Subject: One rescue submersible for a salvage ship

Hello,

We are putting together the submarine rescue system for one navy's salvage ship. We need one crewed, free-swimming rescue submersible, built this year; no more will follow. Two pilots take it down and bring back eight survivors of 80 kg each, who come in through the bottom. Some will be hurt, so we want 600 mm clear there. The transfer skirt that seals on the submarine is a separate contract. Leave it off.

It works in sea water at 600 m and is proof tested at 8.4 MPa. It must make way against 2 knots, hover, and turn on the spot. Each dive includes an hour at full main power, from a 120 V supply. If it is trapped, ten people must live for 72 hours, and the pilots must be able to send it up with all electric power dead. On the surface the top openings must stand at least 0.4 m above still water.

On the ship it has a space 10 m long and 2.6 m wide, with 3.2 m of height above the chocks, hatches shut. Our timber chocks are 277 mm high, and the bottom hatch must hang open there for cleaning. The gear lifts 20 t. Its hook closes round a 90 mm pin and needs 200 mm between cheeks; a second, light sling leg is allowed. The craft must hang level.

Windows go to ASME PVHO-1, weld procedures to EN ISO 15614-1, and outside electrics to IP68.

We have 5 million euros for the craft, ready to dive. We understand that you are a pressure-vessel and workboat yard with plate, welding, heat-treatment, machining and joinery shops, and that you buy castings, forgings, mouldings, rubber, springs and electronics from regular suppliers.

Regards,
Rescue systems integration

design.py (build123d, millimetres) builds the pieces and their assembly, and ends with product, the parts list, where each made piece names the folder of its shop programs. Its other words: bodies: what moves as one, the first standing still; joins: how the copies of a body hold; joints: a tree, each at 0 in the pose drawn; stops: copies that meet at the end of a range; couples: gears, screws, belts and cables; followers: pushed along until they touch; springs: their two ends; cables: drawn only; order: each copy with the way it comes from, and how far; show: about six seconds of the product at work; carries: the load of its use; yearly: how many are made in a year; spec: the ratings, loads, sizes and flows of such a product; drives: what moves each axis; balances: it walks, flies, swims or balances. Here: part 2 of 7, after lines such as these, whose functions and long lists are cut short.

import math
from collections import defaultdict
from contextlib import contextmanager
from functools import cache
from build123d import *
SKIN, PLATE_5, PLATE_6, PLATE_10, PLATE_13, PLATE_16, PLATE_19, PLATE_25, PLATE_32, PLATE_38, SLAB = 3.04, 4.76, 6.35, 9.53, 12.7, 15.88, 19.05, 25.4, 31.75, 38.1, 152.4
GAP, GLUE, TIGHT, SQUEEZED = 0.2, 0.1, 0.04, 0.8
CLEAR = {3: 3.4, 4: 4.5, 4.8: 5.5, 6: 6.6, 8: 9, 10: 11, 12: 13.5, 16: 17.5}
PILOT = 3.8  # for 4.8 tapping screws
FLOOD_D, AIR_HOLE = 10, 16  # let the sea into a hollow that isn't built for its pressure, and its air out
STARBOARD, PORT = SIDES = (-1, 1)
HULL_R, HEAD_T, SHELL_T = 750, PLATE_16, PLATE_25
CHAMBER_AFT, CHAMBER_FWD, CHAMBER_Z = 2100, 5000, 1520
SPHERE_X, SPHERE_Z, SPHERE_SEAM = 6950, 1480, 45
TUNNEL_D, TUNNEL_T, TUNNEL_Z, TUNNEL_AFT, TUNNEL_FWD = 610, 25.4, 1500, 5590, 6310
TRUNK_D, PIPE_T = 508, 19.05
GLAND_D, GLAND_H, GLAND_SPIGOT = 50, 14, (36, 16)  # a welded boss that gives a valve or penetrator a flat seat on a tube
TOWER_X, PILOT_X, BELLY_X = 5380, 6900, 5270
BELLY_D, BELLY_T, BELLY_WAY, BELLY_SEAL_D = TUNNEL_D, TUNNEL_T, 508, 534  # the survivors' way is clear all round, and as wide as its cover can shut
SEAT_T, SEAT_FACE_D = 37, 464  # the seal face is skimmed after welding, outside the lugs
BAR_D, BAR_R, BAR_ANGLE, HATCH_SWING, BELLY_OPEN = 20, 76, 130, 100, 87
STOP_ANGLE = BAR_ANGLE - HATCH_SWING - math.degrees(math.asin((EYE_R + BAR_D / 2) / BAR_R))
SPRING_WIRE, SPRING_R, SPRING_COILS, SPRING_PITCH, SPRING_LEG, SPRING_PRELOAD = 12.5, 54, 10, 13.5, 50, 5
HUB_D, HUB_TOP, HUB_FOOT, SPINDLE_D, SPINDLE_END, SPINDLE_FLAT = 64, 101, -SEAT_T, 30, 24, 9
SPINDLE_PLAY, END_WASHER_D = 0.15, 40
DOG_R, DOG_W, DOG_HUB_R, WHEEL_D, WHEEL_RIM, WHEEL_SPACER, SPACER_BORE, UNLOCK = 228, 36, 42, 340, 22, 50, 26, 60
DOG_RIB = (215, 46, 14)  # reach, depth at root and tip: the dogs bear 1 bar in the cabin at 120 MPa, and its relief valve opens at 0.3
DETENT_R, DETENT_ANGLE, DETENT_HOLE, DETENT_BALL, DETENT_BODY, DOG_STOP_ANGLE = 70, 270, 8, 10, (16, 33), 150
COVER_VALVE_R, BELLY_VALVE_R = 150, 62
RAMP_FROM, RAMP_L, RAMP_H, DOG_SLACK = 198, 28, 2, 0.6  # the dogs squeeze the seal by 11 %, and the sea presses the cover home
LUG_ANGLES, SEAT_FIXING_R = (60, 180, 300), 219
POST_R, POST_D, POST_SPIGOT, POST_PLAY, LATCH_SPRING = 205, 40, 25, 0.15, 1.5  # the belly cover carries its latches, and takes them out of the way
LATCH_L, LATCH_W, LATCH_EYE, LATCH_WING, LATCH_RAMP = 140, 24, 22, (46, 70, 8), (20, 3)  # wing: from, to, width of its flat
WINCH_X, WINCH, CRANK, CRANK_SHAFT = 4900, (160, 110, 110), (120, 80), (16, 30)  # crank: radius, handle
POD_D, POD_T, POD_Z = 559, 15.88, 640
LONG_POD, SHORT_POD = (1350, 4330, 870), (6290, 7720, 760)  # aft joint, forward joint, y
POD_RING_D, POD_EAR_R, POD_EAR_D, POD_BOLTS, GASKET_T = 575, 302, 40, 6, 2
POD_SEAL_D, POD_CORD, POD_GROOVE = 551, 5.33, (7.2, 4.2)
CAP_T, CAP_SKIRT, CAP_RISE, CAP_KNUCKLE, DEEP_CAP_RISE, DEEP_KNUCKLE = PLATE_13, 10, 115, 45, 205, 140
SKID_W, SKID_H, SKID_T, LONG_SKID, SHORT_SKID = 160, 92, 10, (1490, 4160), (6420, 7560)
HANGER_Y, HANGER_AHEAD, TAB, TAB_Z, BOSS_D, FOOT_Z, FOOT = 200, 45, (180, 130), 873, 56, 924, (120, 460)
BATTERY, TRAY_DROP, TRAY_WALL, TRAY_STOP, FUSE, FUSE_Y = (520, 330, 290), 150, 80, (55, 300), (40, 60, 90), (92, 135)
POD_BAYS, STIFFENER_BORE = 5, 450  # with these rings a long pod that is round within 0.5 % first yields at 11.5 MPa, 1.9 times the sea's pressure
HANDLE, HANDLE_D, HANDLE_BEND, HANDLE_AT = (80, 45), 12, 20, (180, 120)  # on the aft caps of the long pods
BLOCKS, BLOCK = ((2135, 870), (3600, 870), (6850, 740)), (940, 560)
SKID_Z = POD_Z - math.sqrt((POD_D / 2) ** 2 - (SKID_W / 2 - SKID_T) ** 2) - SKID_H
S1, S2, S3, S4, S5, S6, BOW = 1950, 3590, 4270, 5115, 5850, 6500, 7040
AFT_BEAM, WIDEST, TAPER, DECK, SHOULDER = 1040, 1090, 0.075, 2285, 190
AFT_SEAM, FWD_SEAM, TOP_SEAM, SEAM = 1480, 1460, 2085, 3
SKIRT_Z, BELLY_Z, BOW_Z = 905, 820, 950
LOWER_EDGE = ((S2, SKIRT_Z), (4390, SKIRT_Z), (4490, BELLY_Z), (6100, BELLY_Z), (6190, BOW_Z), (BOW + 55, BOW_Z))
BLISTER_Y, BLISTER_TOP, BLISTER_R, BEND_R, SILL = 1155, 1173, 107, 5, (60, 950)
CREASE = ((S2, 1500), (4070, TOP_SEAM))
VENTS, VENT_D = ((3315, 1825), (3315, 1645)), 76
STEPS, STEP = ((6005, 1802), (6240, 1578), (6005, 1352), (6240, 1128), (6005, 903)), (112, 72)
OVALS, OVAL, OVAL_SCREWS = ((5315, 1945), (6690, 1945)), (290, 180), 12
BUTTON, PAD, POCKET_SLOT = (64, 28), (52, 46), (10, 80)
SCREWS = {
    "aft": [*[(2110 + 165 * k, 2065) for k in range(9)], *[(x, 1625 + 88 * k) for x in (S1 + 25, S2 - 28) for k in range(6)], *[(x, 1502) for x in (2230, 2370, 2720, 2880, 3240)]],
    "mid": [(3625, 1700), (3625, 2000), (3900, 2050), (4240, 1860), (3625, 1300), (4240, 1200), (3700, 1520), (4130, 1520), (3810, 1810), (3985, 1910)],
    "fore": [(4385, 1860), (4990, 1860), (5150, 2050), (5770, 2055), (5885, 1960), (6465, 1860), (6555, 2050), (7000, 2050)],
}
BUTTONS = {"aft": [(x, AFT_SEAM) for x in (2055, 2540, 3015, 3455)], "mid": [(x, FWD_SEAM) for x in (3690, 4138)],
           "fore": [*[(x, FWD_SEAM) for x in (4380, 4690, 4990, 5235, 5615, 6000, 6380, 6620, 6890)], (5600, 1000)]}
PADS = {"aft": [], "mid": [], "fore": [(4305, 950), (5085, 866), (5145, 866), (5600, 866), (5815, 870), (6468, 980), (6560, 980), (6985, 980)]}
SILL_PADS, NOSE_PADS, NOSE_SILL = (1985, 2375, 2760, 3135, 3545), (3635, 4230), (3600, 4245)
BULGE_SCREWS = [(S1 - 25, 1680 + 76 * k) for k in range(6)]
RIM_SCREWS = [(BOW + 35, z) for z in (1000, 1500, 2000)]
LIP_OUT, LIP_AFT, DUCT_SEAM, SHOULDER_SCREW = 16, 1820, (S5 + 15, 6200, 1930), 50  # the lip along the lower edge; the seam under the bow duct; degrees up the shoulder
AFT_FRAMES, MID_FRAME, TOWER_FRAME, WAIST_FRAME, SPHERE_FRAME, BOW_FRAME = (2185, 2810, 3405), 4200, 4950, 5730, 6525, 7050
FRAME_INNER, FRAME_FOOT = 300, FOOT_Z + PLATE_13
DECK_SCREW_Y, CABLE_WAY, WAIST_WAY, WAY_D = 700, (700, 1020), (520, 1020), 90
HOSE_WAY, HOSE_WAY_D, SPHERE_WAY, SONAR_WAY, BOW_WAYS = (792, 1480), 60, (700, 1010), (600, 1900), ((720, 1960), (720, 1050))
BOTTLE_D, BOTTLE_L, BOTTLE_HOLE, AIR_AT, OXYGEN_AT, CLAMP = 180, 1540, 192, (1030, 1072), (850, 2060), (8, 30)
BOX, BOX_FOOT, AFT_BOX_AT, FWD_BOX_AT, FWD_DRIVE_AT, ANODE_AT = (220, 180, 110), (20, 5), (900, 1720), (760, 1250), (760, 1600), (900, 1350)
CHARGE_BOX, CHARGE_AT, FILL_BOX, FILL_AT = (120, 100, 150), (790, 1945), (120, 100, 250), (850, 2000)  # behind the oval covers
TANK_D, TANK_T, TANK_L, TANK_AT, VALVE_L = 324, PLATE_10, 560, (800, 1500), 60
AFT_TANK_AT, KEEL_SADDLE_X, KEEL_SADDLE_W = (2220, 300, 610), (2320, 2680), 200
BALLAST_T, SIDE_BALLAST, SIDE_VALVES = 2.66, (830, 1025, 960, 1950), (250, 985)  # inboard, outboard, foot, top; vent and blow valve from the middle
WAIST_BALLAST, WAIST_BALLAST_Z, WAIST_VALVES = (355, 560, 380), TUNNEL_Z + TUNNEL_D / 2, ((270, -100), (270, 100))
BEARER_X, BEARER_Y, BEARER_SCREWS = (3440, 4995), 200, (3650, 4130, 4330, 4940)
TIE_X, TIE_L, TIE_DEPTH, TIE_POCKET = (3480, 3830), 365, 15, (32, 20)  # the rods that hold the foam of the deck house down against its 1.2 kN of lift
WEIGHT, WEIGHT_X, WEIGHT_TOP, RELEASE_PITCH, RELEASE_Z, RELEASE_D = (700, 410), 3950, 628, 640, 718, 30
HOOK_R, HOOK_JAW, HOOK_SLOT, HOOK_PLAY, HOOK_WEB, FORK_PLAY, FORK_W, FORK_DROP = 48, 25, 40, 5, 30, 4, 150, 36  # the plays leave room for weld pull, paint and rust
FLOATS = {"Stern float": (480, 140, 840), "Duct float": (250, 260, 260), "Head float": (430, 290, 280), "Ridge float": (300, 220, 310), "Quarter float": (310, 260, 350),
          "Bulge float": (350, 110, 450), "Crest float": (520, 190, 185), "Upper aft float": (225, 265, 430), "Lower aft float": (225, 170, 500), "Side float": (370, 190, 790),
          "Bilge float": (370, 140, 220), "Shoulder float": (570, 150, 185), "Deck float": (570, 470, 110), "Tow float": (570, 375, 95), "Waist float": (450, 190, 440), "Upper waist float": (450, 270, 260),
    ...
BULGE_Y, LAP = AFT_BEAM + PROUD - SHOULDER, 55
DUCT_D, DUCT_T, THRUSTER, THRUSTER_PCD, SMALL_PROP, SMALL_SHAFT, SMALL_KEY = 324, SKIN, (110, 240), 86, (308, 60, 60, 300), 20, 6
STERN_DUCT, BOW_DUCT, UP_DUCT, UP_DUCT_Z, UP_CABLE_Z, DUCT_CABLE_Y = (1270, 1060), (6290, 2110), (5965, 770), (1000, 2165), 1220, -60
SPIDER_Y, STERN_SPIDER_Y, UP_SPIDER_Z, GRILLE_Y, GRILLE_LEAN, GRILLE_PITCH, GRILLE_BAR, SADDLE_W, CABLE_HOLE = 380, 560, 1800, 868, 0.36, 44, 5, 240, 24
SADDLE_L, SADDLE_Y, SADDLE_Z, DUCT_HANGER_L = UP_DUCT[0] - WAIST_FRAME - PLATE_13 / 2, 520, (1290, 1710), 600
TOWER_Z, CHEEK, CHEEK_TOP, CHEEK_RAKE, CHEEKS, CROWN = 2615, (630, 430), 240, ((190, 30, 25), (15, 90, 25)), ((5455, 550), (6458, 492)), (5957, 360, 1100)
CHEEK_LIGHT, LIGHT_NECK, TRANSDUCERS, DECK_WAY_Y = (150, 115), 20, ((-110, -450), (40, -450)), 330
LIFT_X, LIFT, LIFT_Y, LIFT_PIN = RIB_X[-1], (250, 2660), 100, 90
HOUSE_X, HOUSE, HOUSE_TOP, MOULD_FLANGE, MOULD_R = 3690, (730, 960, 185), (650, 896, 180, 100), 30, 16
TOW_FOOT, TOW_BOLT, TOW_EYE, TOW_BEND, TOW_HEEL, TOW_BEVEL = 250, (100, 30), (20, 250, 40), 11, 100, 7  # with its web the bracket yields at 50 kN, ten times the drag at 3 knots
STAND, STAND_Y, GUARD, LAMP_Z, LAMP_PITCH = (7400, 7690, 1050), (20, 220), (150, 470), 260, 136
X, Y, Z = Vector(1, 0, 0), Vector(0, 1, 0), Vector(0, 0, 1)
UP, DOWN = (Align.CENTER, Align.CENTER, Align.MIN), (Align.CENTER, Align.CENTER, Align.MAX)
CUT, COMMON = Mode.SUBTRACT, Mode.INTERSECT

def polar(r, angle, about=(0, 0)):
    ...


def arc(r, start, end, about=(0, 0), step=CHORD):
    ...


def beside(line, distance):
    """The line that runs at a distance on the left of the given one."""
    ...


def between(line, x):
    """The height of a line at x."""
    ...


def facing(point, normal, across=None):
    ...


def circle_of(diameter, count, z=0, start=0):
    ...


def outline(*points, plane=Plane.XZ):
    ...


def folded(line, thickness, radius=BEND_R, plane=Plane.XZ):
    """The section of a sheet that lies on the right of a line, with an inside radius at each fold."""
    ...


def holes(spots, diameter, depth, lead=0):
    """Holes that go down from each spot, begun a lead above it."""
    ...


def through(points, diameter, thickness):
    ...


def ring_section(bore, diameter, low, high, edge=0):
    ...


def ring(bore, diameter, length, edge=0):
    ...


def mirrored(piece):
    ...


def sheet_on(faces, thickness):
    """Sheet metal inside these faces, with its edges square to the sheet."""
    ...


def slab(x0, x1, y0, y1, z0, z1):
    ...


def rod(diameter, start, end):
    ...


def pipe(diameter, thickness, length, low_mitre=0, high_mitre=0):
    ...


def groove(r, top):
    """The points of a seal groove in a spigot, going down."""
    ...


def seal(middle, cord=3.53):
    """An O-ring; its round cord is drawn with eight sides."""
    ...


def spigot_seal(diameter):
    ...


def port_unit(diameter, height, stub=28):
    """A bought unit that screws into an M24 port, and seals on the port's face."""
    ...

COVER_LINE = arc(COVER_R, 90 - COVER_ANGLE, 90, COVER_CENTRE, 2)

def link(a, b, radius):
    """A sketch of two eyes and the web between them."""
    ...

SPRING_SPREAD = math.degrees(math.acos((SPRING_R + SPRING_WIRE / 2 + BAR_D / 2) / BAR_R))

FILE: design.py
SPRING_ENDS = (STOP_ANGLE + SPRING_SPREAD, BAR_ANGLE - SPRING_SPREAD)  # where the legs leave the coil
SPRING_L = SPRING_PITCH * (SPRING_COILS + (SPRING_ENDS[1] - SPRING_ENDS[0]) / 360)


def spring_leg(end):
    """Root and tip of a leg."""
    root = polar(SPRING_R, SPRING_ENDS[end])
    return [(*point, (end - 0.5) * SPRING_L) for point in (root, polar(SPRING_LEG, SPRING_ENDS[end] + (90 if end else -90), root))]


def make_hatch_spring():
    with BuildPart() as part:
        revolve(ring_section(2 * SPRING_R - SPRING_WIRE - 0.1, 2 * SPRING_R + SPRING_WIRE + 0.1, -(SPRING_L + SPRING_WIRE + 0.1) / 2, (SPRING_L + SPRING_WIRE + 0.1) / 2), Axis.Z)
        for end in (0, 1):
            add(rod(SPRING_WIRE, *spring_leg(end)))
    return part.part


SPINDLE_SHOULDER = -SEAT_T - DOG_SLACK  # shimmed to this after welding; the shims are left out
WHEEL_Z = SPINDLE_SHOULDER - 2 * PLATE_13 - WHEEL_SPACER
SPINDLE_SEAL_Z, SPINDLE_TOP = HUB_TOP - 14, HUB_TOP + 14.1


def make_spindle():
    r, end, head, tip = (SPINDLE_D - SPINDLE_PLAY) / 2, SPINDLE_END / 2, HUB_TOP + 0.1, WHEEL_Z + 0.5
    with BuildPart() as part:
        revolve(outline((0, SPINDLE_TOP), (23, SPINDLE_TOP), (25, SPINDLE_TOP - 2), (25, head), (r, head), *groove(r, SPINDLE_SEAL_Z), (r, SPINDLE_SHOULDER),
                        (end, SPINDLE_SHOULDER), (end, tip + 1), (end - 1, tip), (0, tip)), Axis.Z)
        add(slab(SPINDLE_FLAT, 20, -20, 20, tip, SPINDLE_SHOULDER), mode=CUT)
        holes([facing((0, 0, tip), -Z)], 10, 28)
        holes([Pos(0, side * 16, SPINDLE_TOP) for side in SIDES], 8, 9)  # for a pin spanner, to open it from outside
    return part.part


def make_spindle_seal():
    return spigot_seal(SPINDLE_D - 0.05)


def d_hole():
    with BuildSketch() as sketch:
        Circle(SPINDLE_END / 2 + 0.15)
        with Locations((SPINDLE_FLAT + 0.15, 0)):
            Rectangle(10, 30, align=(Align.MIN, Align.CENTER), mode=CUT)
    return sketch.sketch


DOG_FIXINGS = [polar(160, angle) for angle in LUG_ANGLES]
DETENT, DOG_STOP = polar(DETENT_R, DETENT_ANGLE), polar((DOG_W / 2 + 8.05) / math.sin(math.radians(UNLOCK / 2)), DOG_STOP_ANGLE)
BALL_Z = SPINDLE_SHOULDER + math.sqrt(DETENT_BALL ** 2 - DETENT_HOLE ** 2) / 2


def make_dog_spider():
    """Three dogs that turn under the lugs of the seat; a ramp on each wing draws the cover down. The ball of the detent drops into a hole of the sector, shut and open."""
    flat, tip = DOG_W / 2, DOG_W / 2 + RAMP_L
    wing = outline((-tip, 0), (flat, 0), (flat, PLATE_13), (-flat, PLATE_13), (-tip, PLATE_13 - RAMP_H), plane=Plane.YZ.offset(RAMP_FROM))
    with BuildPart() as dog:
        add(slab(0, DOG_R, -flat, flat, 0, PLATE_13))
        extrude(wing, DOG_R - RAMP_FROM, dir=X)
        Cylinder(DOG_R - 0.5, PLATE_13, align=UP, mode=COMMON)
    with BuildPart() as part:
        with BuildSketch():
            Circle(DETENT_R + 15)
            Polygon((0, 0), *[polar(DOG_R, angle) for angle in LUG_ANGLES[1:]], align=None, mode=COMMON)
            Circle(DOG_HUB_R)
        extrude(amount=PLATE_13)
        with PolarLocations(0, 3, LUG_ANGLES[0]):
            add(dog.part)
        extrude(d_hole(), PLATE_13, mode=CUT)
        through([DETENT, polar(DETENT_R, DETENT_ANGLE - UNLOCK)], DETENT_HOLE, PLATE_13)
        through(DOG_FIXINGS, CLEAR[6], PLATE_13)  # for screwing it to the mill
    return part.part


def make_dog_rib():
    reach, root, tip = DOG_RIB
    with BuildPart() as part:
        extrude(outline((HUB_D / 2, 0), (HUB_D / 2, -root), (reach, -tip), (reach, 0), plane=Plane.XY), PLATE_16)
    return part.part


def make_wheel_spacer():
    return ring(SPACER_BORE, HUB_D, WHEEL_SPACER, 1)


def make_detent_plate():
    """Is welded round the foot of the hub. One screw's head on it stops the dogs both ways."""
    with BuildPart() as part:
        with BuildSketch():
            Circle(DOG_HUB_R)
            for spot in (DETENT, DOG_STOP):
                add(link((0, 0), spot, 16))
            Circle(HUB_D / 2 + GAP / 2, mode=CUT)
        extrude(amount=PLATE_13)
        through([DETENT], DETENT_BODY[0], PLATE_13)
        through([DOG_STOP], 10, PLATE_13)
    return part.part


def make_detent_body():
    (diameter, length), bore = DETENT_BODY, DETENT_BALL / 2 + 0.05
    with BuildPart() as part:
        revolve(outline((bore - 0.2, 0), (diameter / 2, 0), (diameter / 2, length), (0, length), (0, DETENT_BALL), (bore, DETENT_BALL), (bore, 1)), Axis.Z)
        with BuildSketch(Plane.XY.offset(length)):
            RegularPolygon(4, 6, major_radius=False)
        extrude(amount=-6, mode=CUT)
    return part.part


def make_detent_ball():
    with BuildPart() as part:
        Sphere(DETENT_BALL / 2)
    return part.part


def make_handwheel():
    with BuildPart() as part:
        with BuildSketch():
            Circle(WHEEL_D / 2)
            Circle(WHEEL_D / 2 - WHEEL_RIM, mode=CUT)
            Circle(32)
            with PolarLocations(WHEEL_D / 4, 5):
                Rectangle(WHEEL_D / 2 - WHEEL_RIM, 20)
            add(d_hole(), mode=CUT)
        extrude(amount=PLATE_13)
    return part.part


def make_equalising_valve():
    with BuildPart() as part:
        revolve(outline((0, HUB_FOOT - 22), (40, HUB_FOOT - 22), (BELLY_VALVE_R, HUB_FOOT - 10), (BELLY_VALVE_R, HUB_FOOT), (SPINDLE_D / 2 - 0.025, HUB_FOOT), (SPINDLE_D / 2 - 0.025, HUB_TOP - 4), (0, HUB_TOP - 4)), Axis.Z)
    return part.part


LATCH_Z = -SEAT_T - DOG_SLACK - PLATE_19
POST_ROOT = [between(COVER_LINE[::-1], POST_R + way * POST_D / 2) - 0.08 for way in (-1, 1)]  # its end is mitred to the dome
POST_L, POST_MITRE = sum(POST_ROOT) / 2 - LATCH_Z, math.degrees(math.atan2(POST_ROOT[1] - POST_ROOT[0], POST_D))


def lever_angle(reach):
    """The angle from straight outward at which the end of a latch's lever lies so far from the middle of the hatch."""
    return math.degrees(math.acos((reach ** 2 - POST_R ** 2 - LATCH_L ** 2) / (2 * POST_R * LATCH_L)))


LEVER_SHUT = lever_angle(BELLY_D / 2 - BELLY_T - LATCH_W / 2 - 0.05)  # on the wall of the trunk
LATCH_SWING = round(lever_angle(BELLY_VALVE_R + LATCH_W / 2 + 0.1) - LEVER_SHUT, 1)  # until it lies on the valve


def make_latch_post():
    spigot = (POST_SPIGOT - POST_PLAY) / 2
    with BuildPart() as part:
        add(pipe(POST_D, POST_D / 2, POST_L, high_mitre=POST_MITRE))
        revolve(outline((spigot - 1, 0), (POST_D, 0), (POST_D, PLATE_19 + LATCH_SPRING), (spigot, PLATE_19 + LATCH_SPRING), (spigot, 1)), Axis.Z, mode=CUT)
        holes([facing((0, 0, 0), -Z)], 10, 28)
    return part.part


def make_latch_spring():
    return ring(POST_SPIGOT + 1, POST_D - 4, LATCH_SPRING)


def make_latch():
    """A lever dog: the ramp on its wing runs behind the ledge of the seat, and draws the cover home."""
    (inner, outer, flat), (length, rise) = LATCH_WING, LATCH_RAMP
    wing = outline((0, 0), (0, PLATE_19), (-flat, PLATE_19), (-flat - length, PLATE_19 - rise), (-flat - length, 0), plane=Plane.YZ.offset(inner))
    with BuildPart() as part:
        add(slab(0, outer, -flat, LATCH_EYE, 0, PLATE_19))
        extrude(wing, outer - inner, dir=X)
        Cylinder(outer - 0.5, PLATE_19, align=UP, mode=COMMON)
        extrude(link((0, 0), polar(LATCH_L, LEVER_SHUT), LATCH_W / 2), PLATE_19)
        Cylinder(LATCH_EYE, PLATE_19, align=UP)
        through([(0, 0)], POST_SPIGOT, PLATE_19)
    return part.part


def make_winch():
    with BuildPart() as part:
        add(footed(WINCH))
        holes([Pos(0, 0, WINCH[2])], CRANK_SHAFT[0] + 0.1, CRANK_SHAFT[1])
    return part.part


def make_winch_crank():
    (radius, handle), (diameter, depth) = CRANK, CRANK_SHAFT
    with BuildPart() as part:
        add(rod(diameter, (0, 0, -depth), (0, 0, 12)))
        extrude(Plane.XY.offset(12) * link((0, 0), (0, radius), 14), 6)
        add(rod(24, (0, radius, 18), (0, radius, 18 + handle)))
    return part.part


# ---------------------------------------------------------------- battery pods: a pod's z runs forward and its y up

POD_BORE = POD_D - 2 * POD_T
POD_RING_T = 18  # skimmed after welding
POD_END = POD_RING_T  # from a joint to the end of the tube
# The ports of a pod, each with what is screwed into it
LONG_PORTS = {3660: "Power penetrator", 3800: "Power penetrator", 3950: "Relief valve", 2350: "Purge valve"}
SHORT_PORTS = {6420: "Penetrator", 6780: "Relief valve", 6880: "Purge valve"}
LONG_GLANDS, SHORT_GLANDS = list(LONG_PORTS)[:2], list(SHORT_PORTS)[:1]


def tube_length(pod):
    return pod[1] - pod[0] - 2 * POD_END


def pod_tube(pod, *ports):
    with BuildPart() as part:
        revolve(ring_section(POD_BORE, POD_D, 0, tube_length(pod)), Axis.Z)
        holes([facing((0, POD_D / 2, x - pod[0] - POD_END), Y) for x in ports], GLAND_SPIGOT[0], POD_T + 2, 1)
    return part.part


def make_long_pod_tube():
    return pod_tube(LONG_POD, *LONG_PORTS)


def make_short_pod_tube():
    return pod_tube(SHORT_POD, *SHORT_PORTS)


def make_pod_stiffener():
    return ring(STIFFENER_BORE, POD_BORE - 2 * GAP, PLATE_19)


def eared_ring(thickness, hole):
    with BuildPart() as part:
        with BuildSketch():
            Circle(POD_RING_D / 2)
            with PolarLocations(POD_EAR_R - 10, POD_BOLTS, 90):
                SlotCenterToCenter(20, POD_EAR_D)
            Circle(POD_BORE / 2, mode=CUT)
        extrude(amount=thickness)
        holes(circle_of(2 * POD_EAR_R, POD_BOLTS, thickness, 90), hole, thickness)
    return part.part


def make_pod_ring():
    width, depth = POD_GROOVE
    with BuildPart() as part:
        add(eared_ring(POD_RING_T, 12))
        revolve(ring_section(POD_SEAL_D - width, POD_SEAL_D + width, 0, depth), Axis.Z, mode=CUT)
    return part.part


def make_cap_ring():
    return eared_ring(POD_RING_T, CLEAR[12])


POD_RING_MIDDLE = POD_SEAL_D - POD_GROOVE[0] + POD_CORD  # the O-ring hugs the groove's inner wall, where the sea presses it


def make_pod_seal():
    return seal(POD_RING_MIDDLE, POD_CORD)


def crown_radius(diameter, rise, knuckle):
    return knuckle + ((diameter / 2 - knuckle) ** 2 + (rise - knuckle) ** 2) / (2 * (rise - knuckle))


def dished(diameter, rise, knuckle):
    """The inside of a torispherical end, from its pole to the end of a short skirt at z = 0."""
    flat, crown = diameter / 2 - knuckle, crown_radius(diameter, rise, knuckle)
    angle = math.degrees(math.asin(flat / (crown - knuckle)))
    return [*arc(crown, -90, angle - 90, (0, crown - rise - CAP_SKIRT), 2.5)[:-1], *arc(knuckle, angle - 90, 0, (flat, -CAP_SKIRT), 5), (diameter / 2, 0)]


CAP_LINE, DEEP_CAP_LINE = dished(POD_D - 2 * CAP_T, CAP_RISE, CAP_KNUCKLE), dished(POD_D - 2 * CAP_T, DEEP_CAP_RISE, DEEP_KNUCKLE)
TANK_END_LINE = dished(TANK_D - 2 * TANK_T, 90, 45)


def dome(line, thickness):
    back = beside(line, -thickness)
    with BuildPart() as part:
        revolve(outline(*line, *back[:0:-1], (0, back[0][1])), Axis.Z)
    return part.part


def make_pod_cap():
    return dome(CAP_LINE, CAP_T)


def make_deep_cap():
    return dome(DEEP_CAP_LINE, CAP_T)


def make_cap_handle():
    span, height = HANDLE
    with BuildPart() as part:
        with BuildLine(Plane.XZ) as path:
            FilletPolyline((-span / 2, 0), (-span / 2, height), (span / 2, height), (span / 2, 0), radius=HANDLE_BEND)
        with BuildSketch():
            with Locations((-span / 2, 0)):
                Circle(HANDLE_D / 2)
        sweep(path=path.line)
    return part.part


def handle_spot(side):
    """It stands upright on the crown of a cap."""
    crown = crown_radius(POD_D - 2 * CAP_T, CAP_RISE, CAP_KNUCKLE)
    out = Vector(side * HANDLE_AT[0], HANDLE_AT[1], -math.sqrt((crown + CAP_T) ** 2 - math.hypot(*HANDLE_AT) ** 2)).normalized()
    foot = math.sqrt((crown + CAP_T) ** 2 - ((HANDLE[0] - HANDLE_D) / 2) ** 2)
    return facing(Z * (crown - CAP_RISE - CAP_SKIRT) + out * foot, out, Y - out * out.Y)


def skid(ends):
    half, inner = SKID_W / 2, SKID_W / 2 - SKID_T
    with BuildPart() as part:
        extrude(outline((-half, 0), (half, 0), (half, SKID_H), (inner, SKID_H), (inner, SKID_T), (-inner, SKID_T), (-inner, SKID_H), (-half, SKID_H), plane=Plane.XY), ends[1] - ends[0])
    return part.part


def make_long_skid():
    return skid(LONG_SKID)


def make_short_skid():
    return skid(SHORT_SKID)


TAB_ROOT = math.sqrt((POD_D / 2) ** 2 - (TAB_Z - POD_Z) ** 2)
BOSS_H = FOOT_Z - TAB_Z - PLATE_16


def make_hanger_tab():
    length, width = TAB
    with BuildPart() as part:
        with BuildSketch() as sketch:
            Polygon((-length / 2, 0), (length / 2, 0), (length / 2 - 25, width), (25 - length / 2, width), align=None)
            fillet(sketch.vertices().group_by(Axis.Y)[-1], 25)
        extrude(amount=PLATE_16)
    return part.part


def make_hanger_web():
    top = TAB_Z - POD_Z
    with BuildPart() as part:
        with BuildSketch():
            Polygon((TAB_ROOT + 8, top), (TAB_ROOT + 90, top), (TAB_ROOT + 90, top - 15), (TAB_ROOT + 60, top - 75), (TAB_ROOT + 8, top - 75), align=None)
            Circle(POD_D / 2 + GAP / 2, mode=CUT)
        extrude(amount=PLATE_19)
    return part.part


def make_hanger_boss():
    with BuildPart() as part:
        revolve(ring_section(0, BOSS_D, 0, BOSS_H, 2), Axis.Z)
        through([(0, 0)], 16, BOSS_H)
    return part.part


def make_frame_foot():
    with BuildPart() as part:
        with BuildSketch():
            RectangleRounded(*FOOT, 15)
        extrude(amount=PLATE_13)
        through([(HANGER_AHEAD - 20, side * HANGER_Y) for side in SIDES], CLEAR[16], PLATE_13)
    return part.part


TRAY_W, TRAY_BOLT_Y, BEARER_IN, STRAP_W, STOP_BOLT = BATTERY[1] + 2 * SKIN + 0.6, 110, 40, 100, 32


def make_tray_bearer():
    with BuildPart() as part:
        with BuildSketch():
            Circle(POD_BORE / 2 - GAP)
            with Locations((0, -TRAY_DROP)):
                Rectangle(POD_D, POD_D, align=(Align.CENTER, Align.MIN), mode=CUT)
            Rectangle(TRAY_W + 30, POD_D, mode=COMMON)
        extrude(amount=PLATE_13)
        holes([facing((side * TRAY_BOLT_Y, -TRAY_DROP, PLATE_13 / 2), Y) for side in SIDES], 8, 20)
    return part.part


def strap_feet(count):
    return [way * (count * BATTERY[0] / 2 + STOP_BOLT) for way in (-1, 1)]


def tray(pod):
    """Lies along x, its floor on z = 0."""
    half, length = TRAY_W / 2 - SKIN, tube_length(pod) - 40
    with BuildPart() as part:
        extrude(folded([(-half, TRAY_WALL), (-half, SKIN), (half, SKIN), (half, TRAY_WALL)], SKIN, plane=Plane.YZ), length / 2, both=True)
        through([(way * (tube_length(pod) / 2 - BEARER_IN), side * TRAY_BOLT_Y) for way in (-1, 1) for side in SIDES], CLEAR[8], SKIN)
    return part.part


def make_long_tray():
    return tray(LONG_POD)


def make_short_tray():
    return tray(SHORT_POD)


def make_tray_stop():
    """Holds the batteries endwise, and takes the screws of strap and fuse; x = 0 is the end of the batteries."""
    length, width = TRAY_STOP
    with BuildPart() as part:
        add(slab(0.5, length, -width / 2, width / 2, 0, PLATE_16))
        through([(STOP_BOLT, y) for y in (-FUSE_Y[1], 0, FUSE_Y[1])], 8, PLATE_16)
    return part.part


def make_battery_fuse():
    """Its screw is at the origin."""
    with BuildPart() as part:
        with Locations((0, FUSE_Y[0] - FUSE_Y[1])):
            Box(*FUSE, align=UP)
        Box(FUSE[0], 28, BOX_FOOT[1], align=UP)
        through([(0, 0)], CLEAR[8], BOX_FOOT[1])
    return part.part


def make_hotel_fuse():
    return make_battery_fuse()


def make_gas_catalyst():
    return make_battery_fuse()


def battery_strap(count):
    half, top, foot = count * BATTERY[0] / 2 + 0.2, BATTERY[2] + SKIN, PLATE_16 + SKIN
    with BuildPart() as part:
        extrude(folded([(-half - 50, foot), (-half - SKIN, foot), (-half - SKIN, top), (half + SKIN, top), (half + SKIN, foot), (half + 50, foot)], SKIN), STRAP_W / 2, both=True)
        through([(x, 0) for x in strap_feet(count)], CLEAR[8], foot)
    return part.part


def make_long_strap():
    return battery_strap(5)


def make_short_strap():
    return battery_strap(2)


def make_battery():
    length, width, height = BATTERY
    with BuildPart() as part:
        Box(length, width, height, align=UP)
        chamfer(part.edges().filter_by(Axis.Z, reverse=True), 8)
        with Locations(*[(way * (length / 2 - 50), 95, height) for way in (-1, 1)]):
            Cylinder(10, 14, align=UP)
    return part.part


def make_keel_block():
    with BuildPart() as part:
        Box(*BLOCK, SKID_Z, align=UP)
    return part.part


STAND_L, STAND_TOP = STAND[1] - STAND[0], STAND[2] - POD_Z
STAND_MID, LAMP_AHEAD = sum(STAND_Y) / 2, 35
LAMP_FEET = [(0, side * LAMP_PITCH / 2) for side in SIDES]


def make_lamp_stand():
    """Stands on the pod, whose axis is its x."""
    near, far = STAND_Y
    feet = [math.sqrt((POD_D / 2) ** 2 - y ** 2) + 0.1 for y in (near, far - SKIN)]
    with BuildPart() as part:
        extrude(folded([(near, feet[0]), (near, STAND_TOP), (far, STAND_TOP), (far, feet[1])], SKIN, plane=Plane.YZ), STAND_L / 2, both=True)
    return part.part


def make_lamp_pad():
    with BuildPart() as part:
        Box(40, LAMP_PITCH + 30, PLATE_10, align=UP)
        through(LAMP_FEET, 6, PLATE_10)
    return part.part


def make_stand_end():
    near, far = STAND_Y
    with BuildPart() as part:
        with BuildSketch() as sketch:
            with Locations((near + SKIN + 0.1, STAND_TOP - SKIN - 0.1)):
                Rectangle(far - near - 2 * SKIN - 0.2, STAND_TOP, align=(Align.MIN, Align.MAX))
            fillet(sketch.vertices().group_by(Axis.Y)[-1], BEND_R + 1)
            Circle(POD_D / 2 + GAP, mode=CUT)
            with Locations(polar(POD_D / 2, 45)):
                Circle(FLOOD_D, mode=CUT)
            with Locations((STAND_MID, STAND_TOP - SKIN - FLOOD_D)):
                Circle(FLOOD_D / 2, mode=CUT)
        extrude(amount=SKIN)
    return part.part


GUARD_HALF, GUARD_L = (STAND_Y[1] - STAND_Y[0]) / 2 - 10, math.hypot(*GUARD) - 12


def make_guard_cheek():
    rake, height = GUARD
    with BuildPart() as part:
        extrude(outline((0, 0), (STAND_L - 10, 0), (STAND_L - 10, height), (rake, height), plane=Plane.XY), SKIN)
    return part.part


def make_lamp_guard():
    """The raked plate behind the lamp, between two cheeks."""
    with BuildPart() as part:
        Box(GUARD_L, 2 * (GUARD_HALF - SKIN), SKIN, align=DOWN)
    return part.part


def make_lamp():
    """A floodlight on a post with a foot; it shines along x."""
    with BuildPart() as part:
        Box(30, LAMP_PITCH + 22, 5, align=UP)
        Cylinder(13, LAMP_Z, align=UP)
        with Locations(facing((-50, 0, LAMP_Z), X)):
            Cylinder(55, 130, align=UP)
            with Locations((0, 0, 130)):
                Cylinder(68, 45, align=UP)
        through(LAMP_FEET, CLEAR[6], 5)
    return part.part


# ---------------------------------------------------------------- outer frame and what hangs in it

def beam(x):
    """Half the beam over the side panels."""
    return between([(0, AFT_BEAM), (S2, AFT_BEAM), (S3, WIDEST), (S3 + 1000, WIDEST - 1000 * TAPER)], x)


BAYS = {"aft": S1, "mid": S2, "fore": S3}
NOSE_LINE = ((S2 + 4, BLISTER_Y), (S3 - 10, beam(S3 - 10) + 6 + SKIN))


def side_plane(bay, side=STARBOARD, depth=0):
    """The plane of a bay's skin or of the blister's nose, or one at a depth under it: its x runs forward, and its y is the height."""
    (start, first), (end, last) = NOSE_LINE if bay == "nose" else [(x, beam(x)) for x in (BAYS[bay], BAYS[bay] + 100)]
    along = Vector(end - start, side * (last - first), 0).normalized()
    normal = along.cross(Z)
    return Plane(Vector(start, side * first, 0) - along * start + normal * (side * depth), x_dir=along, z_dir=normal)


def flat_on(bay, side, depth, thickness):
    """The place of a flat piece whose outer face lies at a depth under the skin."""
    return side_plane(bay, side, depth + thickness * (side == STARBOARD)).location


def on_side(bay, side, spot, out=0):
    plane = side_plane(bay, side, -out)
    return Plane(plane.from_local_coords(spot), x_dir=plane.x_dir, z_dir=plane.z_dir * -side).location


def frame_side(x):
    return min(beam(x - PLATE_13 / 2), beam(x + PLATE_13 / 2)) - SKIN - PLATE_6 - 0.05


def box_holes(at, size=BOX):
    return [(at[0], at[1] + way * (size[0] + BOX_FOOT[0]) / 2) for way in (-1, 1)]


SHOULDER_AT = (AFT_BEAM - SHOULDER, DECK - SHOULDER)

def shoulder_screw(x, side):
    y, z = polar(SHOULDER, SHOULDER_SCREW, SHOULDER_AT)
    return facing((x, side * y, z), (0, side * (y - SHOULDER_AT[0]), z - SHOULDER_AT[1]))


def frame(x, hull_r, hull_z, inner=FRAME_INNER, low=780, arm=False, ways=(), bottles=(), tapped=()):
    """Half a frame; its sketch shows y and z of the craft."""
    side, top = frame_side(x), DECK - SKIN
    foot = [(BLISTER_Y - SKIN - PLATE_6, FRAME_FOOT), (BLISTER_Y - SKIN - PLATE_6, AIR_AT[1] - 20), (side, AIR_AT[1] - 20)] if arm else [(side, FRAME_FOOT)]
    with BuildPart() as part:
        with BuildSketch() as sketch:
            Polygon((inner, low), (inner + 100, low), (520, FRAME_FOOT), *foot, (side, top), (inner, top), align=None)
            fillet(sketch.vertices().sort_by_distance((side, top, 0))[0], SHOULDER)
            if arm:  # a pad under the deck's shoulder
                Polygon(SHOULDER_AT, *[polar(SHOULDER - SKIN - GAP / 4, SHOULDER_SCREW + angle, SHOULDER_AT) for angle in (-4, 4)], align=None)
            with Locations((0, hull_z)):
                Circle(hull_r + GAP / 4, mode=CUT)
            for centre, diameter in [*ways, *[(at, BOTTLE_HOLE) for at in bottles]]:
                with Locations(centre):
                    Circle(diameter / 2, mode=CUT)
        extrude(amount=PLATE_13)
        through(tapped, 8, PLATE_13)
        if arm:
            pad = facing((*polar(SHOULDER - SKIN, SHOULDER_SCREW, SHOULDER_AT), PLATE_13 / 2), X.rotate(Axis.Z, SHOULDER_SCREW))
            holes([facing((DECK_SCREW_Y, top, PLATE_13 / 2), Y), pad], 8, 18)
    return part.part


def sphere_radius(x):
    return math.sqrt(HULL_R ** 2 - (abs(x - SPHERE_X) - PLATE_13 / 2) ** 2)


WAYS = [(CABLE_WAY, WAY_D), (HOSE_WAY, HOSE_WAY_D)]


def make_aft_frame():
    return frame(AFT_FRAMES[0], HULL_R, CHAMBER_Z, arm=True, ways=WAYS, bottles=[AIR_AT, OXYGEN_AT], tapped=[*box_holes(AFT_BOX_AT), ANODE_AT])


def make_mid_frame():
    return frame(MID_FRAME, HULL_R, CHAMBER_Z, ways=WAYS, bottles=[OXYGEN_AT])


def make_tower_frame():
    return frame(TOWER_FRAME, HULL_R, CHAMBER_Z, inner=FRAME_INNER + 40, low=800, ways=WAYS, bottles=[OXYGEN_AT])


def make_waist_frame():
    return frame(WAIST_FRAME, TUNNEL_D / 2, TUNNEL_Z, inner=60, low=FRAME_FOOT - 40, ways=[(WAIST_WAY, WAY_D), ((630, 1500), 420), ((380, 2020), 340)],
                 tapped=box_holes(FILL_AT, FILL_BOX))


def make_sphere_frame():
    return frame(SPHERE_FRAME, sphere_radius(SPHERE_FRAME), SPHERE_Z, low=FRAME_FOOT - 40, ways=[(SPHERE_WAY, WAY_D), (SONAR_WAY, HOSE_WAY_D)],
                 tapped=[*box_holes(FWD_BOX_AT), *box_holes(FWD_DRIVE_AT), *box_holes(CHARGE_AT, CHARGE_BOX)])


def make_bow_frame():
    return frame(BOW_FRAME, sphere_radius(BOW_FRAME), SPHERE_Z, low=FRAME_FOOT - 10, ways=[(way, WAY_D) for way in BOW_WAYS])


def way_bush(diameter):
    """Lines a hole in a frame, against chafing."""
    r = diameter / 2
    with BuildPart() as part:
        revolve(outline((r - 3, 3), (r + 5, 3), (r + 5, 0), (r, 0), (r, -PLATE_13), (r - 1, -PLATE_13 - 2), (r - 3, -PLATE_13 - 2)), Axis.Z)
    return part.part


def make_cable_bush():
    return way_bush(WAY_D)


def make_hose_bush():
    return way_bush(HOSE_WAY_D)


def fixings(bay):
    return [*SCREWS[bay], *BUTTONS[bay], *PADS[bay]]


def lower_edge(start, end, lift=0):
    return [(x, between(LOWER_EDGE, x) + lift) for x in (start, *[x for x, _ in LOWER_EDGE if start < x < end], end)]


def lattice(edge, windows, tapped, cuts=(), brace=None):
    """The rails and posts behind a bay's panels; its M8 threads are 0.8 d long, and hold 20 kN where a panel asks 1."""
    top = DECK - SHOULDER - 2
    with BuildPart() as part:
        with BuildSketch():
            Polygon(*edge, (edge[-1][0], top), (edge[0][0], top), align=None)
            for x0, x1, z0, z1 in windows:
                with Locations(((x0 + x1) / 2, (z0 + z1) / 2)):
                    RectangleRounded(x1 - x0, z1 - z0, 25, mode=CUT)
            for cut in cuts:
                add(cut, mode=CUT)
            if brace:
                add(brace)
        extrude(amount=PLATE_6)
        through(tapped, 8, PLATE_6)
    return part.part


def make_aft_lattice():
    edge = [(S1 - LAP, 1650), (S1 + 3, 1650), (S1 + 3, BLISTER_TOP + 20), (S2 - 1, BLISTER_TOP + 20)]
    windows = [(x0, x1, z0, z1) for x0, x1 in ((2010, 2150), (2220, 2775), (2845, 3370), (3440, 3530)) for z0, z1 in ((1235, 1440), (1535, 2035))]
    return lattice(edge, windows, [*fixings("aft"), *BULGE_SCREWS])


def make_mid_lattice():
    (aft, low), (fwd, high) = CREASE
    brace = outline((aft + 10, low), (aft + 110, low), (fwd + 110, high), (fwd - 60, high), (aft + 10, low + 85), plane=Plane.XY)
    return lattice(lower_edge(S2 + 1, S3), [(3660, 4170, 990, 1420), (3660, 4170, 1550, 2015)], fixings("mid"), brace=brace)


def step_holes():
    with BuildSketch() as sketch:
        with Locations(*STEPS):
            RectangleRounded(*STEP, 10)
    return sketch.sketch


def duct_spot(diameter):
    with BuildSketch() as sketch:
        with Locations((side_plane("fore").to_local_coords(Vector(BOW_DUCT[0], -beam(BOW_DUCT[0]), 0)).X, BOW_DUCT[1])):
            Circle(diameter / 2)
    return sketch.sketch


def make_fore_lattice():
    windows = [(x0, x1, z0, z1) for x0, x1 in ((4420, 4925), (5185, 5700), (5920, 6430), (6600, 6950)) for z0, z1 in ((1020, 1420), (1500, 1880 if x0 == 5920 else 2015))]
    with BuildSketch() as ovals:
        with Locations(*OVALS):
            SlotOverall(*OVAL)
    return lattice(lower_edge(S3 + 2, BOW + 55), windows, [*fixings("fore"), *RIM_SCREWS], [step_holes(), duct_spot(DUCT_D + 8), ovals.sketch])


def sill(start, end, pads):
    width, z = SILL
    with BuildPart() as part:
        extrude(outline((start, SKIRT_Z), (end, SKIRT_Z), (end, z + width / 2), (start, z + width / 2), plane=Plane.XY), PLATE_6)
        through([(x, z) for x in pads], 8, PLATE_6)
    return part.part


def make_sill():
    return sill(S1 + 5, S2 - 5, SILL_PADS)


def make_nose_sill():
    return sill(*NOSE_SILL, NOSE_PADS)


def make_aft_lip():
    """Runs under the blister, from the tail to the widest frame; its y runs outboard."""
    edge = [(LIP_AFT, BLISTER_Y - 18), (S1 - 50, BLISTER_Y), (S2, BLISTER_Y), (S3 - SEAM, WIDEST)]
    with BuildPart() as part:
        extrude(outline(*[(x, y + LIP_OUT) for x, y in edge], *[(x, y - SKIN - PLATE_6) for x, y in edge[::-1]], plane=Plane.XY), PLATE_6 / 2, both=True)
    return part.part


FORE_LIP_W = LIP_OUT + SKIN + PLATE_6


def make_fore_lip():
    """Its bends stand off the corners of the panels."""
    aft, *steps, fwd = lower_edge(S3, BOW, -GAP / 5)
    with BuildPart() as part:
        extrude(folded([aft, *[(x + math.copysign(4, x - S4), z) for x, z in steps], fwd], PLATE_6, 7, Plane.XY), FORE_LIP_W, dir=Z)
    return part.part


def make_air_bottle():
    r = BOTTLE_D / 2
    with BuildPart() as part:
        revolve(outline((0, 0), *arc(30, -90, 0, (r - 30, 30), 15), *arc(r, 0, 75, (0, BOTTLE_L - 170), 7.5), (18, BOTTLE_L - 60), (18, BOTTLE_L), (0, BOTTLE_L)), Axis.Z)
    return part.part


def make_oxygen_bottle():
    return make_air_bottle()


def make_bottle_clamp():
    return ring(BOTTLE_D, BOTTLE_D + 2 * CLAMP[0], CLAMP[1])


def make_bottle_liner():
    return ring(BOTTLE_D, BOTTLE_HOLE, PLATE_13)


def make_deck_bearer():
    """Stands on the shell, under the deck house and the deck that the crew walks on."""
    foot = CHAMBER_Z + math.sqrt(HULL_R ** 2 - (BEARER_Y - PLATE_13 / 2) ** 2)
    with BuildPart() as part:
        extrude(outline((BEARER_X[0], foot), (BEARER_X[1], foot), (BEARER_X[1], DECK - SKIN), (BEARER_X[0], DECK - SKIN), plane=Plane.XY), PLATE_13)
        holes([facing((x, DECK - SKIN, PLATE_13 / 2), Y) for x in BEARER_SCREWS], 8, 18)
        holes([facing((x, DECK - SKIN, PLATE_13 / 2), Y) for x in TIE_X], 8, TIE_DEPTH + 7)
    return part.part


def footed(size):
    """A bought unit with a foot at each end."""
    length, width, height = size
    reach, thickness = BOX_FOOT
    with BuildPart() as part:
        with BuildSketch():
            RectangleRounded(length - 10, width, 12)
        extrude(amount=height)
        Box(length + 2 * reach + 10, width / 2, thickness, align=UP)
        through(feet_of(size), CLEAR[8], thickness)
    return part.part


def feet_of(size):
    return [(way * (size[0] + BOX_FOOT[0]) / 2, 0) for way in (-1, 1)]


def make_junction_box():
    return footed(BOX)


def make_contactor_box():
    return footed(BOX)


def make_chopper_rack():
    return footed(BOX)


def make_thruster_drive():
    return footed(BOX)


def make_charging_box():
    return footed(CHARGE_BOX)


def make_filling_box():
    return footed(FILL_BOX)


def make_power_pack():
    with BuildPart() as part:
        add(footed((*BOX[:2], 40)))
        with Locations(*[facing((-100, side * 42, 65), X) for side in SIDES]):
            Cylinder(40, 200, align=UP)
    return part.part


def make_anode():
    with BuildPart() as part:
        with BuildSketch():
            SlotOverall(160, 60)
        extrude(amount=25)
        through([(0, 0)], CLEAR[8], 25)
        holes([Pos(0, 0, 25)], 24, 17)
    return part.part


def make_tank_shell():
    with BuildPart() as part:
        revolve(ring_section(TANK_D - 2 * TANK_T, TANK_D, 0, TANK_L), Axis.Z)
        holes([facing((0, TANK_D / 2, z), Y) for z in (40, TANK_L - 40)], GLAND_SPIGOT[0], TANK_T + 2, 1)
    return part.part


def make_tank_end():
    return dome(TANK_END_LINE, TANK_T)


def make_tank_valve():
    return port_unit(38, VALVE_L)


def make_saddle():
    """Carries a duct or tank; its foot lies at x = SADDLE_L."""
    with BuildPart() as part:
        with BuildSketch():
            Rectangle(SADDLE_L, SADDLE_W, align=(Align.MIN, Align.CENTER))
            Circle(DUCT_D / 2 + GAP / 2, mode=CUT)
        extrude(amount=PLATE_6)
    return part.part


def make_keel_saddle():
    """Hangs an aft trim tank under the chamber; its x runs from the tank's axis to the hull's."""
    span = math.hypot(AFT_TANK_AT[1], CHAMBER_Z - AFT_TANK_AT[2])
    with BuildPart() as part:
        with BuildSketch():
            Rectangle(span / 3, KEEL_SADDLE_W, align=(Align.MIN, Align.CENTER))
            Circle(TANK_D / 2 + GAP / 2, mode=CUT)
            with Locations((span, 0)):
                Circle(HULL_R + GAP / 4, mode=CUT)
        extrude(amount=PLATE_6)
    return part.part


# Main ballast: three tanks that are open to the sea below. The side tanks are closed at their ends by two frames.
BALLAST_L = TOWER_FRAME - MID_FRAME - PLATE_13
BALLAST_X = (MID_FRAME + TOWER_FRAME) / 2


def make_ballast_shell():
    """Outer wall and top of a side tank; x = 0 is its middle."""
    inner, outer, foot, top = SIDE_BALLAST
    with BuildPart() as part:
        extrude(folded([(inner, top), (outer, top), (outer, foot)], BALLAST_T, plane=Plane.YZ), BALLAST_L / 2, both=True)
        holes([Pos(way * SIDE_VALVES[0], SIDE_VALVES[1], top) for way in (-1, 1)], GLAND_SPIGOT[0], BALLAST_T)
    return part.part


def make_ballast_wall():
    *_, foot, top = SIDE_BALLAST
    with BuildPart() as part:
        Box(BALLAST_L, top - foot - BALLAST_T, BALLAST_T, align=(Align.CENTER, Align.MIN, Align.MIN))
    return part.part


def make_ballast_baffle():
    """Ties the walls of a side tank together, and lets the air pass over it."""
    inner, outer, foot, top = SIDE_BALLAST
    with BuildPart() as part:
        Box(outer - inner - 2 * BALLAST_T, top - foot - 40, BALLAST_T, align=Align.MIN)
    return part.part


def make_waist_ballast():
    """Top and sides of the forward tank, which stands over the tunnel."""
    length, width, height = WAIST_BALLAST
    with BuildPart() as part:
        extrude(folded([(-width / 2, 0), (-width / 2, height), (width / 2, height), (width / 2, 0)], BALLAST_T, plane=Plane.YZ), length, dir=X)
        holes([Pos(*spot, height) for spot in WAIST_VALVES], GLAND_SPIGOT[0], BALLAST_T)
    return part.part


def make_ballast_end():
    _, width, height = WAIST_BALLAST
    with BuildPart() as part:
        with BuildSketch() as sketch:
            with Locations((0, height - BALLAST_T - 0.1)):
                Rectangle(width - 2 * BALLAST_T - 0.2, height + 20, align=(Align.CENTER, Align.MAX))
            fillet(sketch.vertices().group_by(Axis.Y)[-1], BEND_R)
            with Locations((0, -TUNNEL_D / 2)):
                Circle(TUNNEL_D / 2 + GAP / 2, mode=CUT)
        extrude(amount=BALLAST_T)
    return part.part


def make_float(name):
    with BuildPart() as part:
        Box(*FLOATS[name])
    return part.part


TIES, ROOF_FLOAT_X = [(x, side * BEARER_Y) for x in TIE_X for side in SIDES], HOUSE_X - 40


def tied_float(name, middle, pockets=False):
    top = FLOATS[name][2] / 2
    mouths = [Pos(x - middle, y, top) for x, y in TIES]
    with BuildPart() as part:
        add(make_float(name))
        holes(mouths, CLEAR[10], 2 * top)
        holes(mouths * pockets, *TIE_POCKET)
    return part.part


def make_house_float():
    return tied_float("House float", HOUSE_X)


def make_roof_float():
    return tied_float("Roof float", ROOF_FLOAT_X, pockets=True)


def make_drop_weight():
    with BuildPart() as part:
        with BuildSketch():
            RectangleRounded(*WEIGHT, 60)
        extrude(amount=SLAB)
    return part.part


KEEL_Z, RELEASE_FLANGE = CHAMBER_Z - HULL_R, 13


def make_weight_eye():
    """Two hooks in one plate, each open toward its end of the weight. When either pin is drawn, the weight swings toward 62 degrees and slides off the other;
    its top stays 14 clear of the cheeks all the way."""
    eye = RELEASE_Z - WEIGHT_TOP
    with BuildPart() as part:
        with BuildSketch():
            with Locations((RELEASE_PITCH / 2, 0)):
                with Locations((0, eye)):
                    Circle(HOOK_R)
                Polygon((-110, 0), (HOOK_JAW, 0), (HOOK_JAW, eye), polar(HOOK_R, 150, (0, eye)), align=None)
                with Locations((HOOK_JAW, 0)):
                    Rectangle(HOOK_R, 2 * eye, align=Align.MIN, mode=CUT)
                with Locations((HOOK_R - HOOK_PLAY, eye + (RELEASE_D - HOOK_SLOT) / 2)):
                    SlotCenterToCenter(2 * HOOK_R, HOOK_SLOT, mode=CUT)
            mirror(about=Plane.YZ)
            Rectangle(RELEASE_PITCH, HOOK_WEB, align=(Align.CENTER, Align.MIN))
        extrude(amount=PLATE_19)
    return part.part


def make_release_cheek():
    """Its holes are drilled in line after welding."""
    eye = KEEL_Z - RELEASE_Z
    with BuildPart() as part:
        with BuildSketch() as sketch:
            Rectangle(FORK_W, eye + FORK_DROP, align=(Align.CENTER, Align.MIN))
            fillet(sketch.vertices().group_by(Axis.Y)[-1], 30)
        extrude(amount=PLATE_13)
        through([(0, eye)], RELEASE_D + 1, PLATE_13)
        through([(x, eye) for x in (-50, 50)], 10, PLATE_13)
    return part.part


def make_release_pin():
    with BuildPart() as part:
        with BuildSketch():
            SlotOverall(134, 60)
        extrude(amount=RELEASE_FLANGE)
        Cylinder(28, 150, align=UP)
        Cylinder(RELEASE_D / 2, 2 * (PLATE_13 + FORK_PLAY) + PLATE_19 + 8, align=DOWN)
        through([(-50, 0), (50, 0)], CLEAR[10], RELEASE_FLANGE)
    return part.part


def make_hydraulic_pin():
    return make_release_pin()


# ---------------------------------------------------------------- side panels and deck; starboard pieces, unless named port

def flat_panel(corners, bay, cuts=(), thickness=SKIN):
    with BuildPart() as part:
        with BuildSketch():
            Polygon(*corners, align=None)
            with Locations(*fixings(bay)):
                Circle(CLEAR[8] / 2, mode=CUT)
            for cut in cuts:
                add(cut, mode=CUT)
        extrude(amount=thickness)
    return part.part


def pocket_slots(pads):
    with BuildSketch() as sketch:
        with Locations(*[(x, z + PAD[1] / 2 + 10 + POCKET_SLOT[1] / 2) for x, z in pads]):
            Rectangle(*POCKET_SLOT)
    return sketch.sketch


def make_name_panel():
    aft, fwd, low, high = S1 + SEAM / 2, S2 - SEAM / 2, AFT_SEAM + SEAM / 2, TOP_SEAM - SEAM / 2
    with BuildSketch() as vents:
        with Locations(*VENTS):
            Circle(VENT_D / 2)
    return flat_panel([(aft, low), (fwd, low), (fwd, high), (aft, high)], "aft", [vents.sketch])


def make_quarter_panel():
    (aft, low), (fwd, high) = CREASE
    return flat_panel([(aft + SEAM / 2, low + 2 * SEAM), (fwd - 2 * SEAM, high - SEAM / 2), (aft + SEAM / 2, high - SEAM / 2)], "mid")


def lower_panel(bay, start, end):
    aft, fwd, top = start + SEAM / 2, end - SEAM / 2, FWD_SEAM - SEAM / 2
    cuts = [step_holes(), pocket_slots(PADS[bay])] if bay == "fore" else []
    return flat_panel([*lower_edge(aft, fwd), (fwd, top), (aft, top)], bay, cuts)


def make_lower_mid_panel():
    return lower_panel("mid", S2, S3)


def make_lower_door_panel():
    return lower_panel("fore", S3, S4)


def make_lower_tower_panel():
    return lower_panel("fore", S4, S5)


def make_lower_step_panel():
    return lower_panel("fore", S5, S6)


def make_lower_bow_panel():
    return lower_panel("fore", S6, BOW)


def shoulder_skin(bay, start, end, low):
    """The outer face of side, shoulder and half the deck."""
    plane = side_plane(bay)
    aft, fwd = (plane.from_local_coords((x, 0)).X for x in (start + SEAM / 2, end - SEAM / 2))
    with BuildPart() as form:
        with BuildSketch(Plane(plane.from_local_coords((start - 200, 0)), x_dir=-plane.z_dir, z_dir=plane.x_dir)) as sketch:
            with Locations((0, low)):
                Rectangle(1400, DECK - low, align=(Align.MIN, Align.MIN))
            fillet(sketch.vertices().sort_by_distance((0, DECK, 0))[0], SHOULDER)
        extrude(amount=end - start + 400)
    faces = [f for f in form.faces() if f.normal_at().Z > 0.5 or f.normal_at().Y < -0.5]
    return Shell(faces) & slab(aft, fwd, -2 * WIDEST, -SEAM / 2, 0, 2 * DECK)


def oval_screws(centre):
    length, width = OVAL[0] - 26, OVAL[1] - 26
    half, turn = (length - width) / 2, 180 / (OVAL_SCREWS / 2 - 1)
    return [polar(width / 2, start + turn * k, (centre[0] + way * half, centre[1])) for way, start in ((1, -90), (-1, 90)) for k in range(OVAL_SCREWS // 2)]


def upper_panel(bay, start, end, cuts=(), windows=(), oval=None, deck_pilots=()):
    skin = shoulder_skin(bay, start, end, FWD_SEAM + SEAM / 2)
    for cut in cuts:
        skin -= cut
    plane = side_plane(bay)
    with BuildPart() as part:
        add(sheet_on(skin.faces(), SKIN))
        holes([on_side(bay, STARBOARD, spot) for spot in fixings(bay) if start < spot[0] < end], CLEAR[8], SKIN)
        for window in windows:
            extrude(plane * window, 2 * SKIN, both=True, mode=CUT)
        if oval:
            with BuildSketch(plane):
                with Locations(oval):
                    SlotOverall(OVAL[0] - 56, OVAL[1] - 56)
            extrude(amount=-SKIN, mode=CUT)
            holes([on_side(bay, STARBOARD, spot) for spot in oval_screws(oval)], PILOT, SKIN)
        holes([Pos(x, y, DECK) for x, y in deck_pilots], PILOT, SKIN)
        holes([Pos(x, -BEARER_Y, DECK) for x in (*BEARER_SCREWS, *TIE_X) if start < x < end], CLEAR[8], SKIN)
    return part.part


def upright(diameter, x, y):
    return rod(diameter, (x, y, DECK - 300), (x, y, DECK + 10))


def flange_screws(size, about=(0, 0)):
    return [(about[0] + way * size[0] / 3, about[1] + side * (size[1] + MOULD_FLANGE) / 2) for way in (-1, 1) for side in SIDES]


HOUSE_SCREWS = flange_screws(HOUSE, (HOUSE_X, 0))


@cache
def make_upper_mid_panel():
    (aft, low), (fwd, high) = CREASE
    return upper_panel("mid", S2, S3, windows=[outline((aft - 50, low - 60), (fwd, high + SEAM / 2), (aft - 50, high + SEAM / 2), plane=Plane.XY)],
                       deck_pilots=[(x, y) for x, y in HOUSE_SCREWS if x > S2 and y < 0])


@cache
def make_upper_door_panel():
    lift = slab(LIFT_X - LIFT[0] / 2 - 10, LIFT_X + LIFT[0] / 2 + 10, -LIFT_Y - 30, 0, DECK - 10, DECK + 10)
    return upper_panel("fore", S3, S4, [lift])


def trunk_notch(x):
    return upright(TRUNK_D + 10, x, 0)


UP_DUCT_MOUTH = DUCT_D - 30


@cache
def make_upper_tower_panel():
    return upper_panel("fore", S4, S5, [slab(S4 - 20, TOWER_X, -TRUNK_D / 2 - 5, 0, DECK - 10, DECK + 10), trunk_notch(TOWER_X), upright(UP_DUCT_MOUTH, UP_DUCT[0], -UP_DUCT[1])], oval=OVALS[0])


@cache
def make_upper_step_panel():
    aft, fwd, z = DUCT_SEAM
    seam = outline((aft, z), (fwd, z), (fwd, z + SEAM), (aft, z + SEAM), plane=Plane.XY)
    mouth = extrude(side_plane("fore") * duct_spot(DUCT_D - 4 * DUCT_T), 2 * SHOULDER, both=True)
    return upper_panel("fore", S5, S6, [mouth, upright(UP_DUCT_MOUTH, UP_DUCT[0], -UP_DUCT[1]), upright(2 * CABLE_HOLE, CROWN[0], -DECK_WAY_Y)], [step_holes(), seam])


@cache
def make_upper_bow_panel():
    return upper_panel("fore", S6, BOW, [trunk_notch(PILOT_X), slab(PILOT_X, BOW + 20, -TRUNK_D / 2 - 5, 0, DECK - 10, DECK + 10)], oval=OVALS[1])


def make_port_mid_panel():
    return mirrored(make_upper_mid_panel())


def make_port_door_panel():
    return mirrored(make_upper_door_panel())


def make_port_tower_panel():
    return mirrored(make_upper_tower_panel())


def make_port_step_panel():
    return mirrored(make_upper_step_panel())


def make_port_bow_panel():
    return mirrored(make_upper_bow_panel())


TOW_BOLTS = [(way * TOW_BOLT[0], side * TOW_BOLT[1]) for way in (-1, 1) for side in SIDES]
BAND_AT, BAND_W = 290, 44  # the buoy's band, along its axis
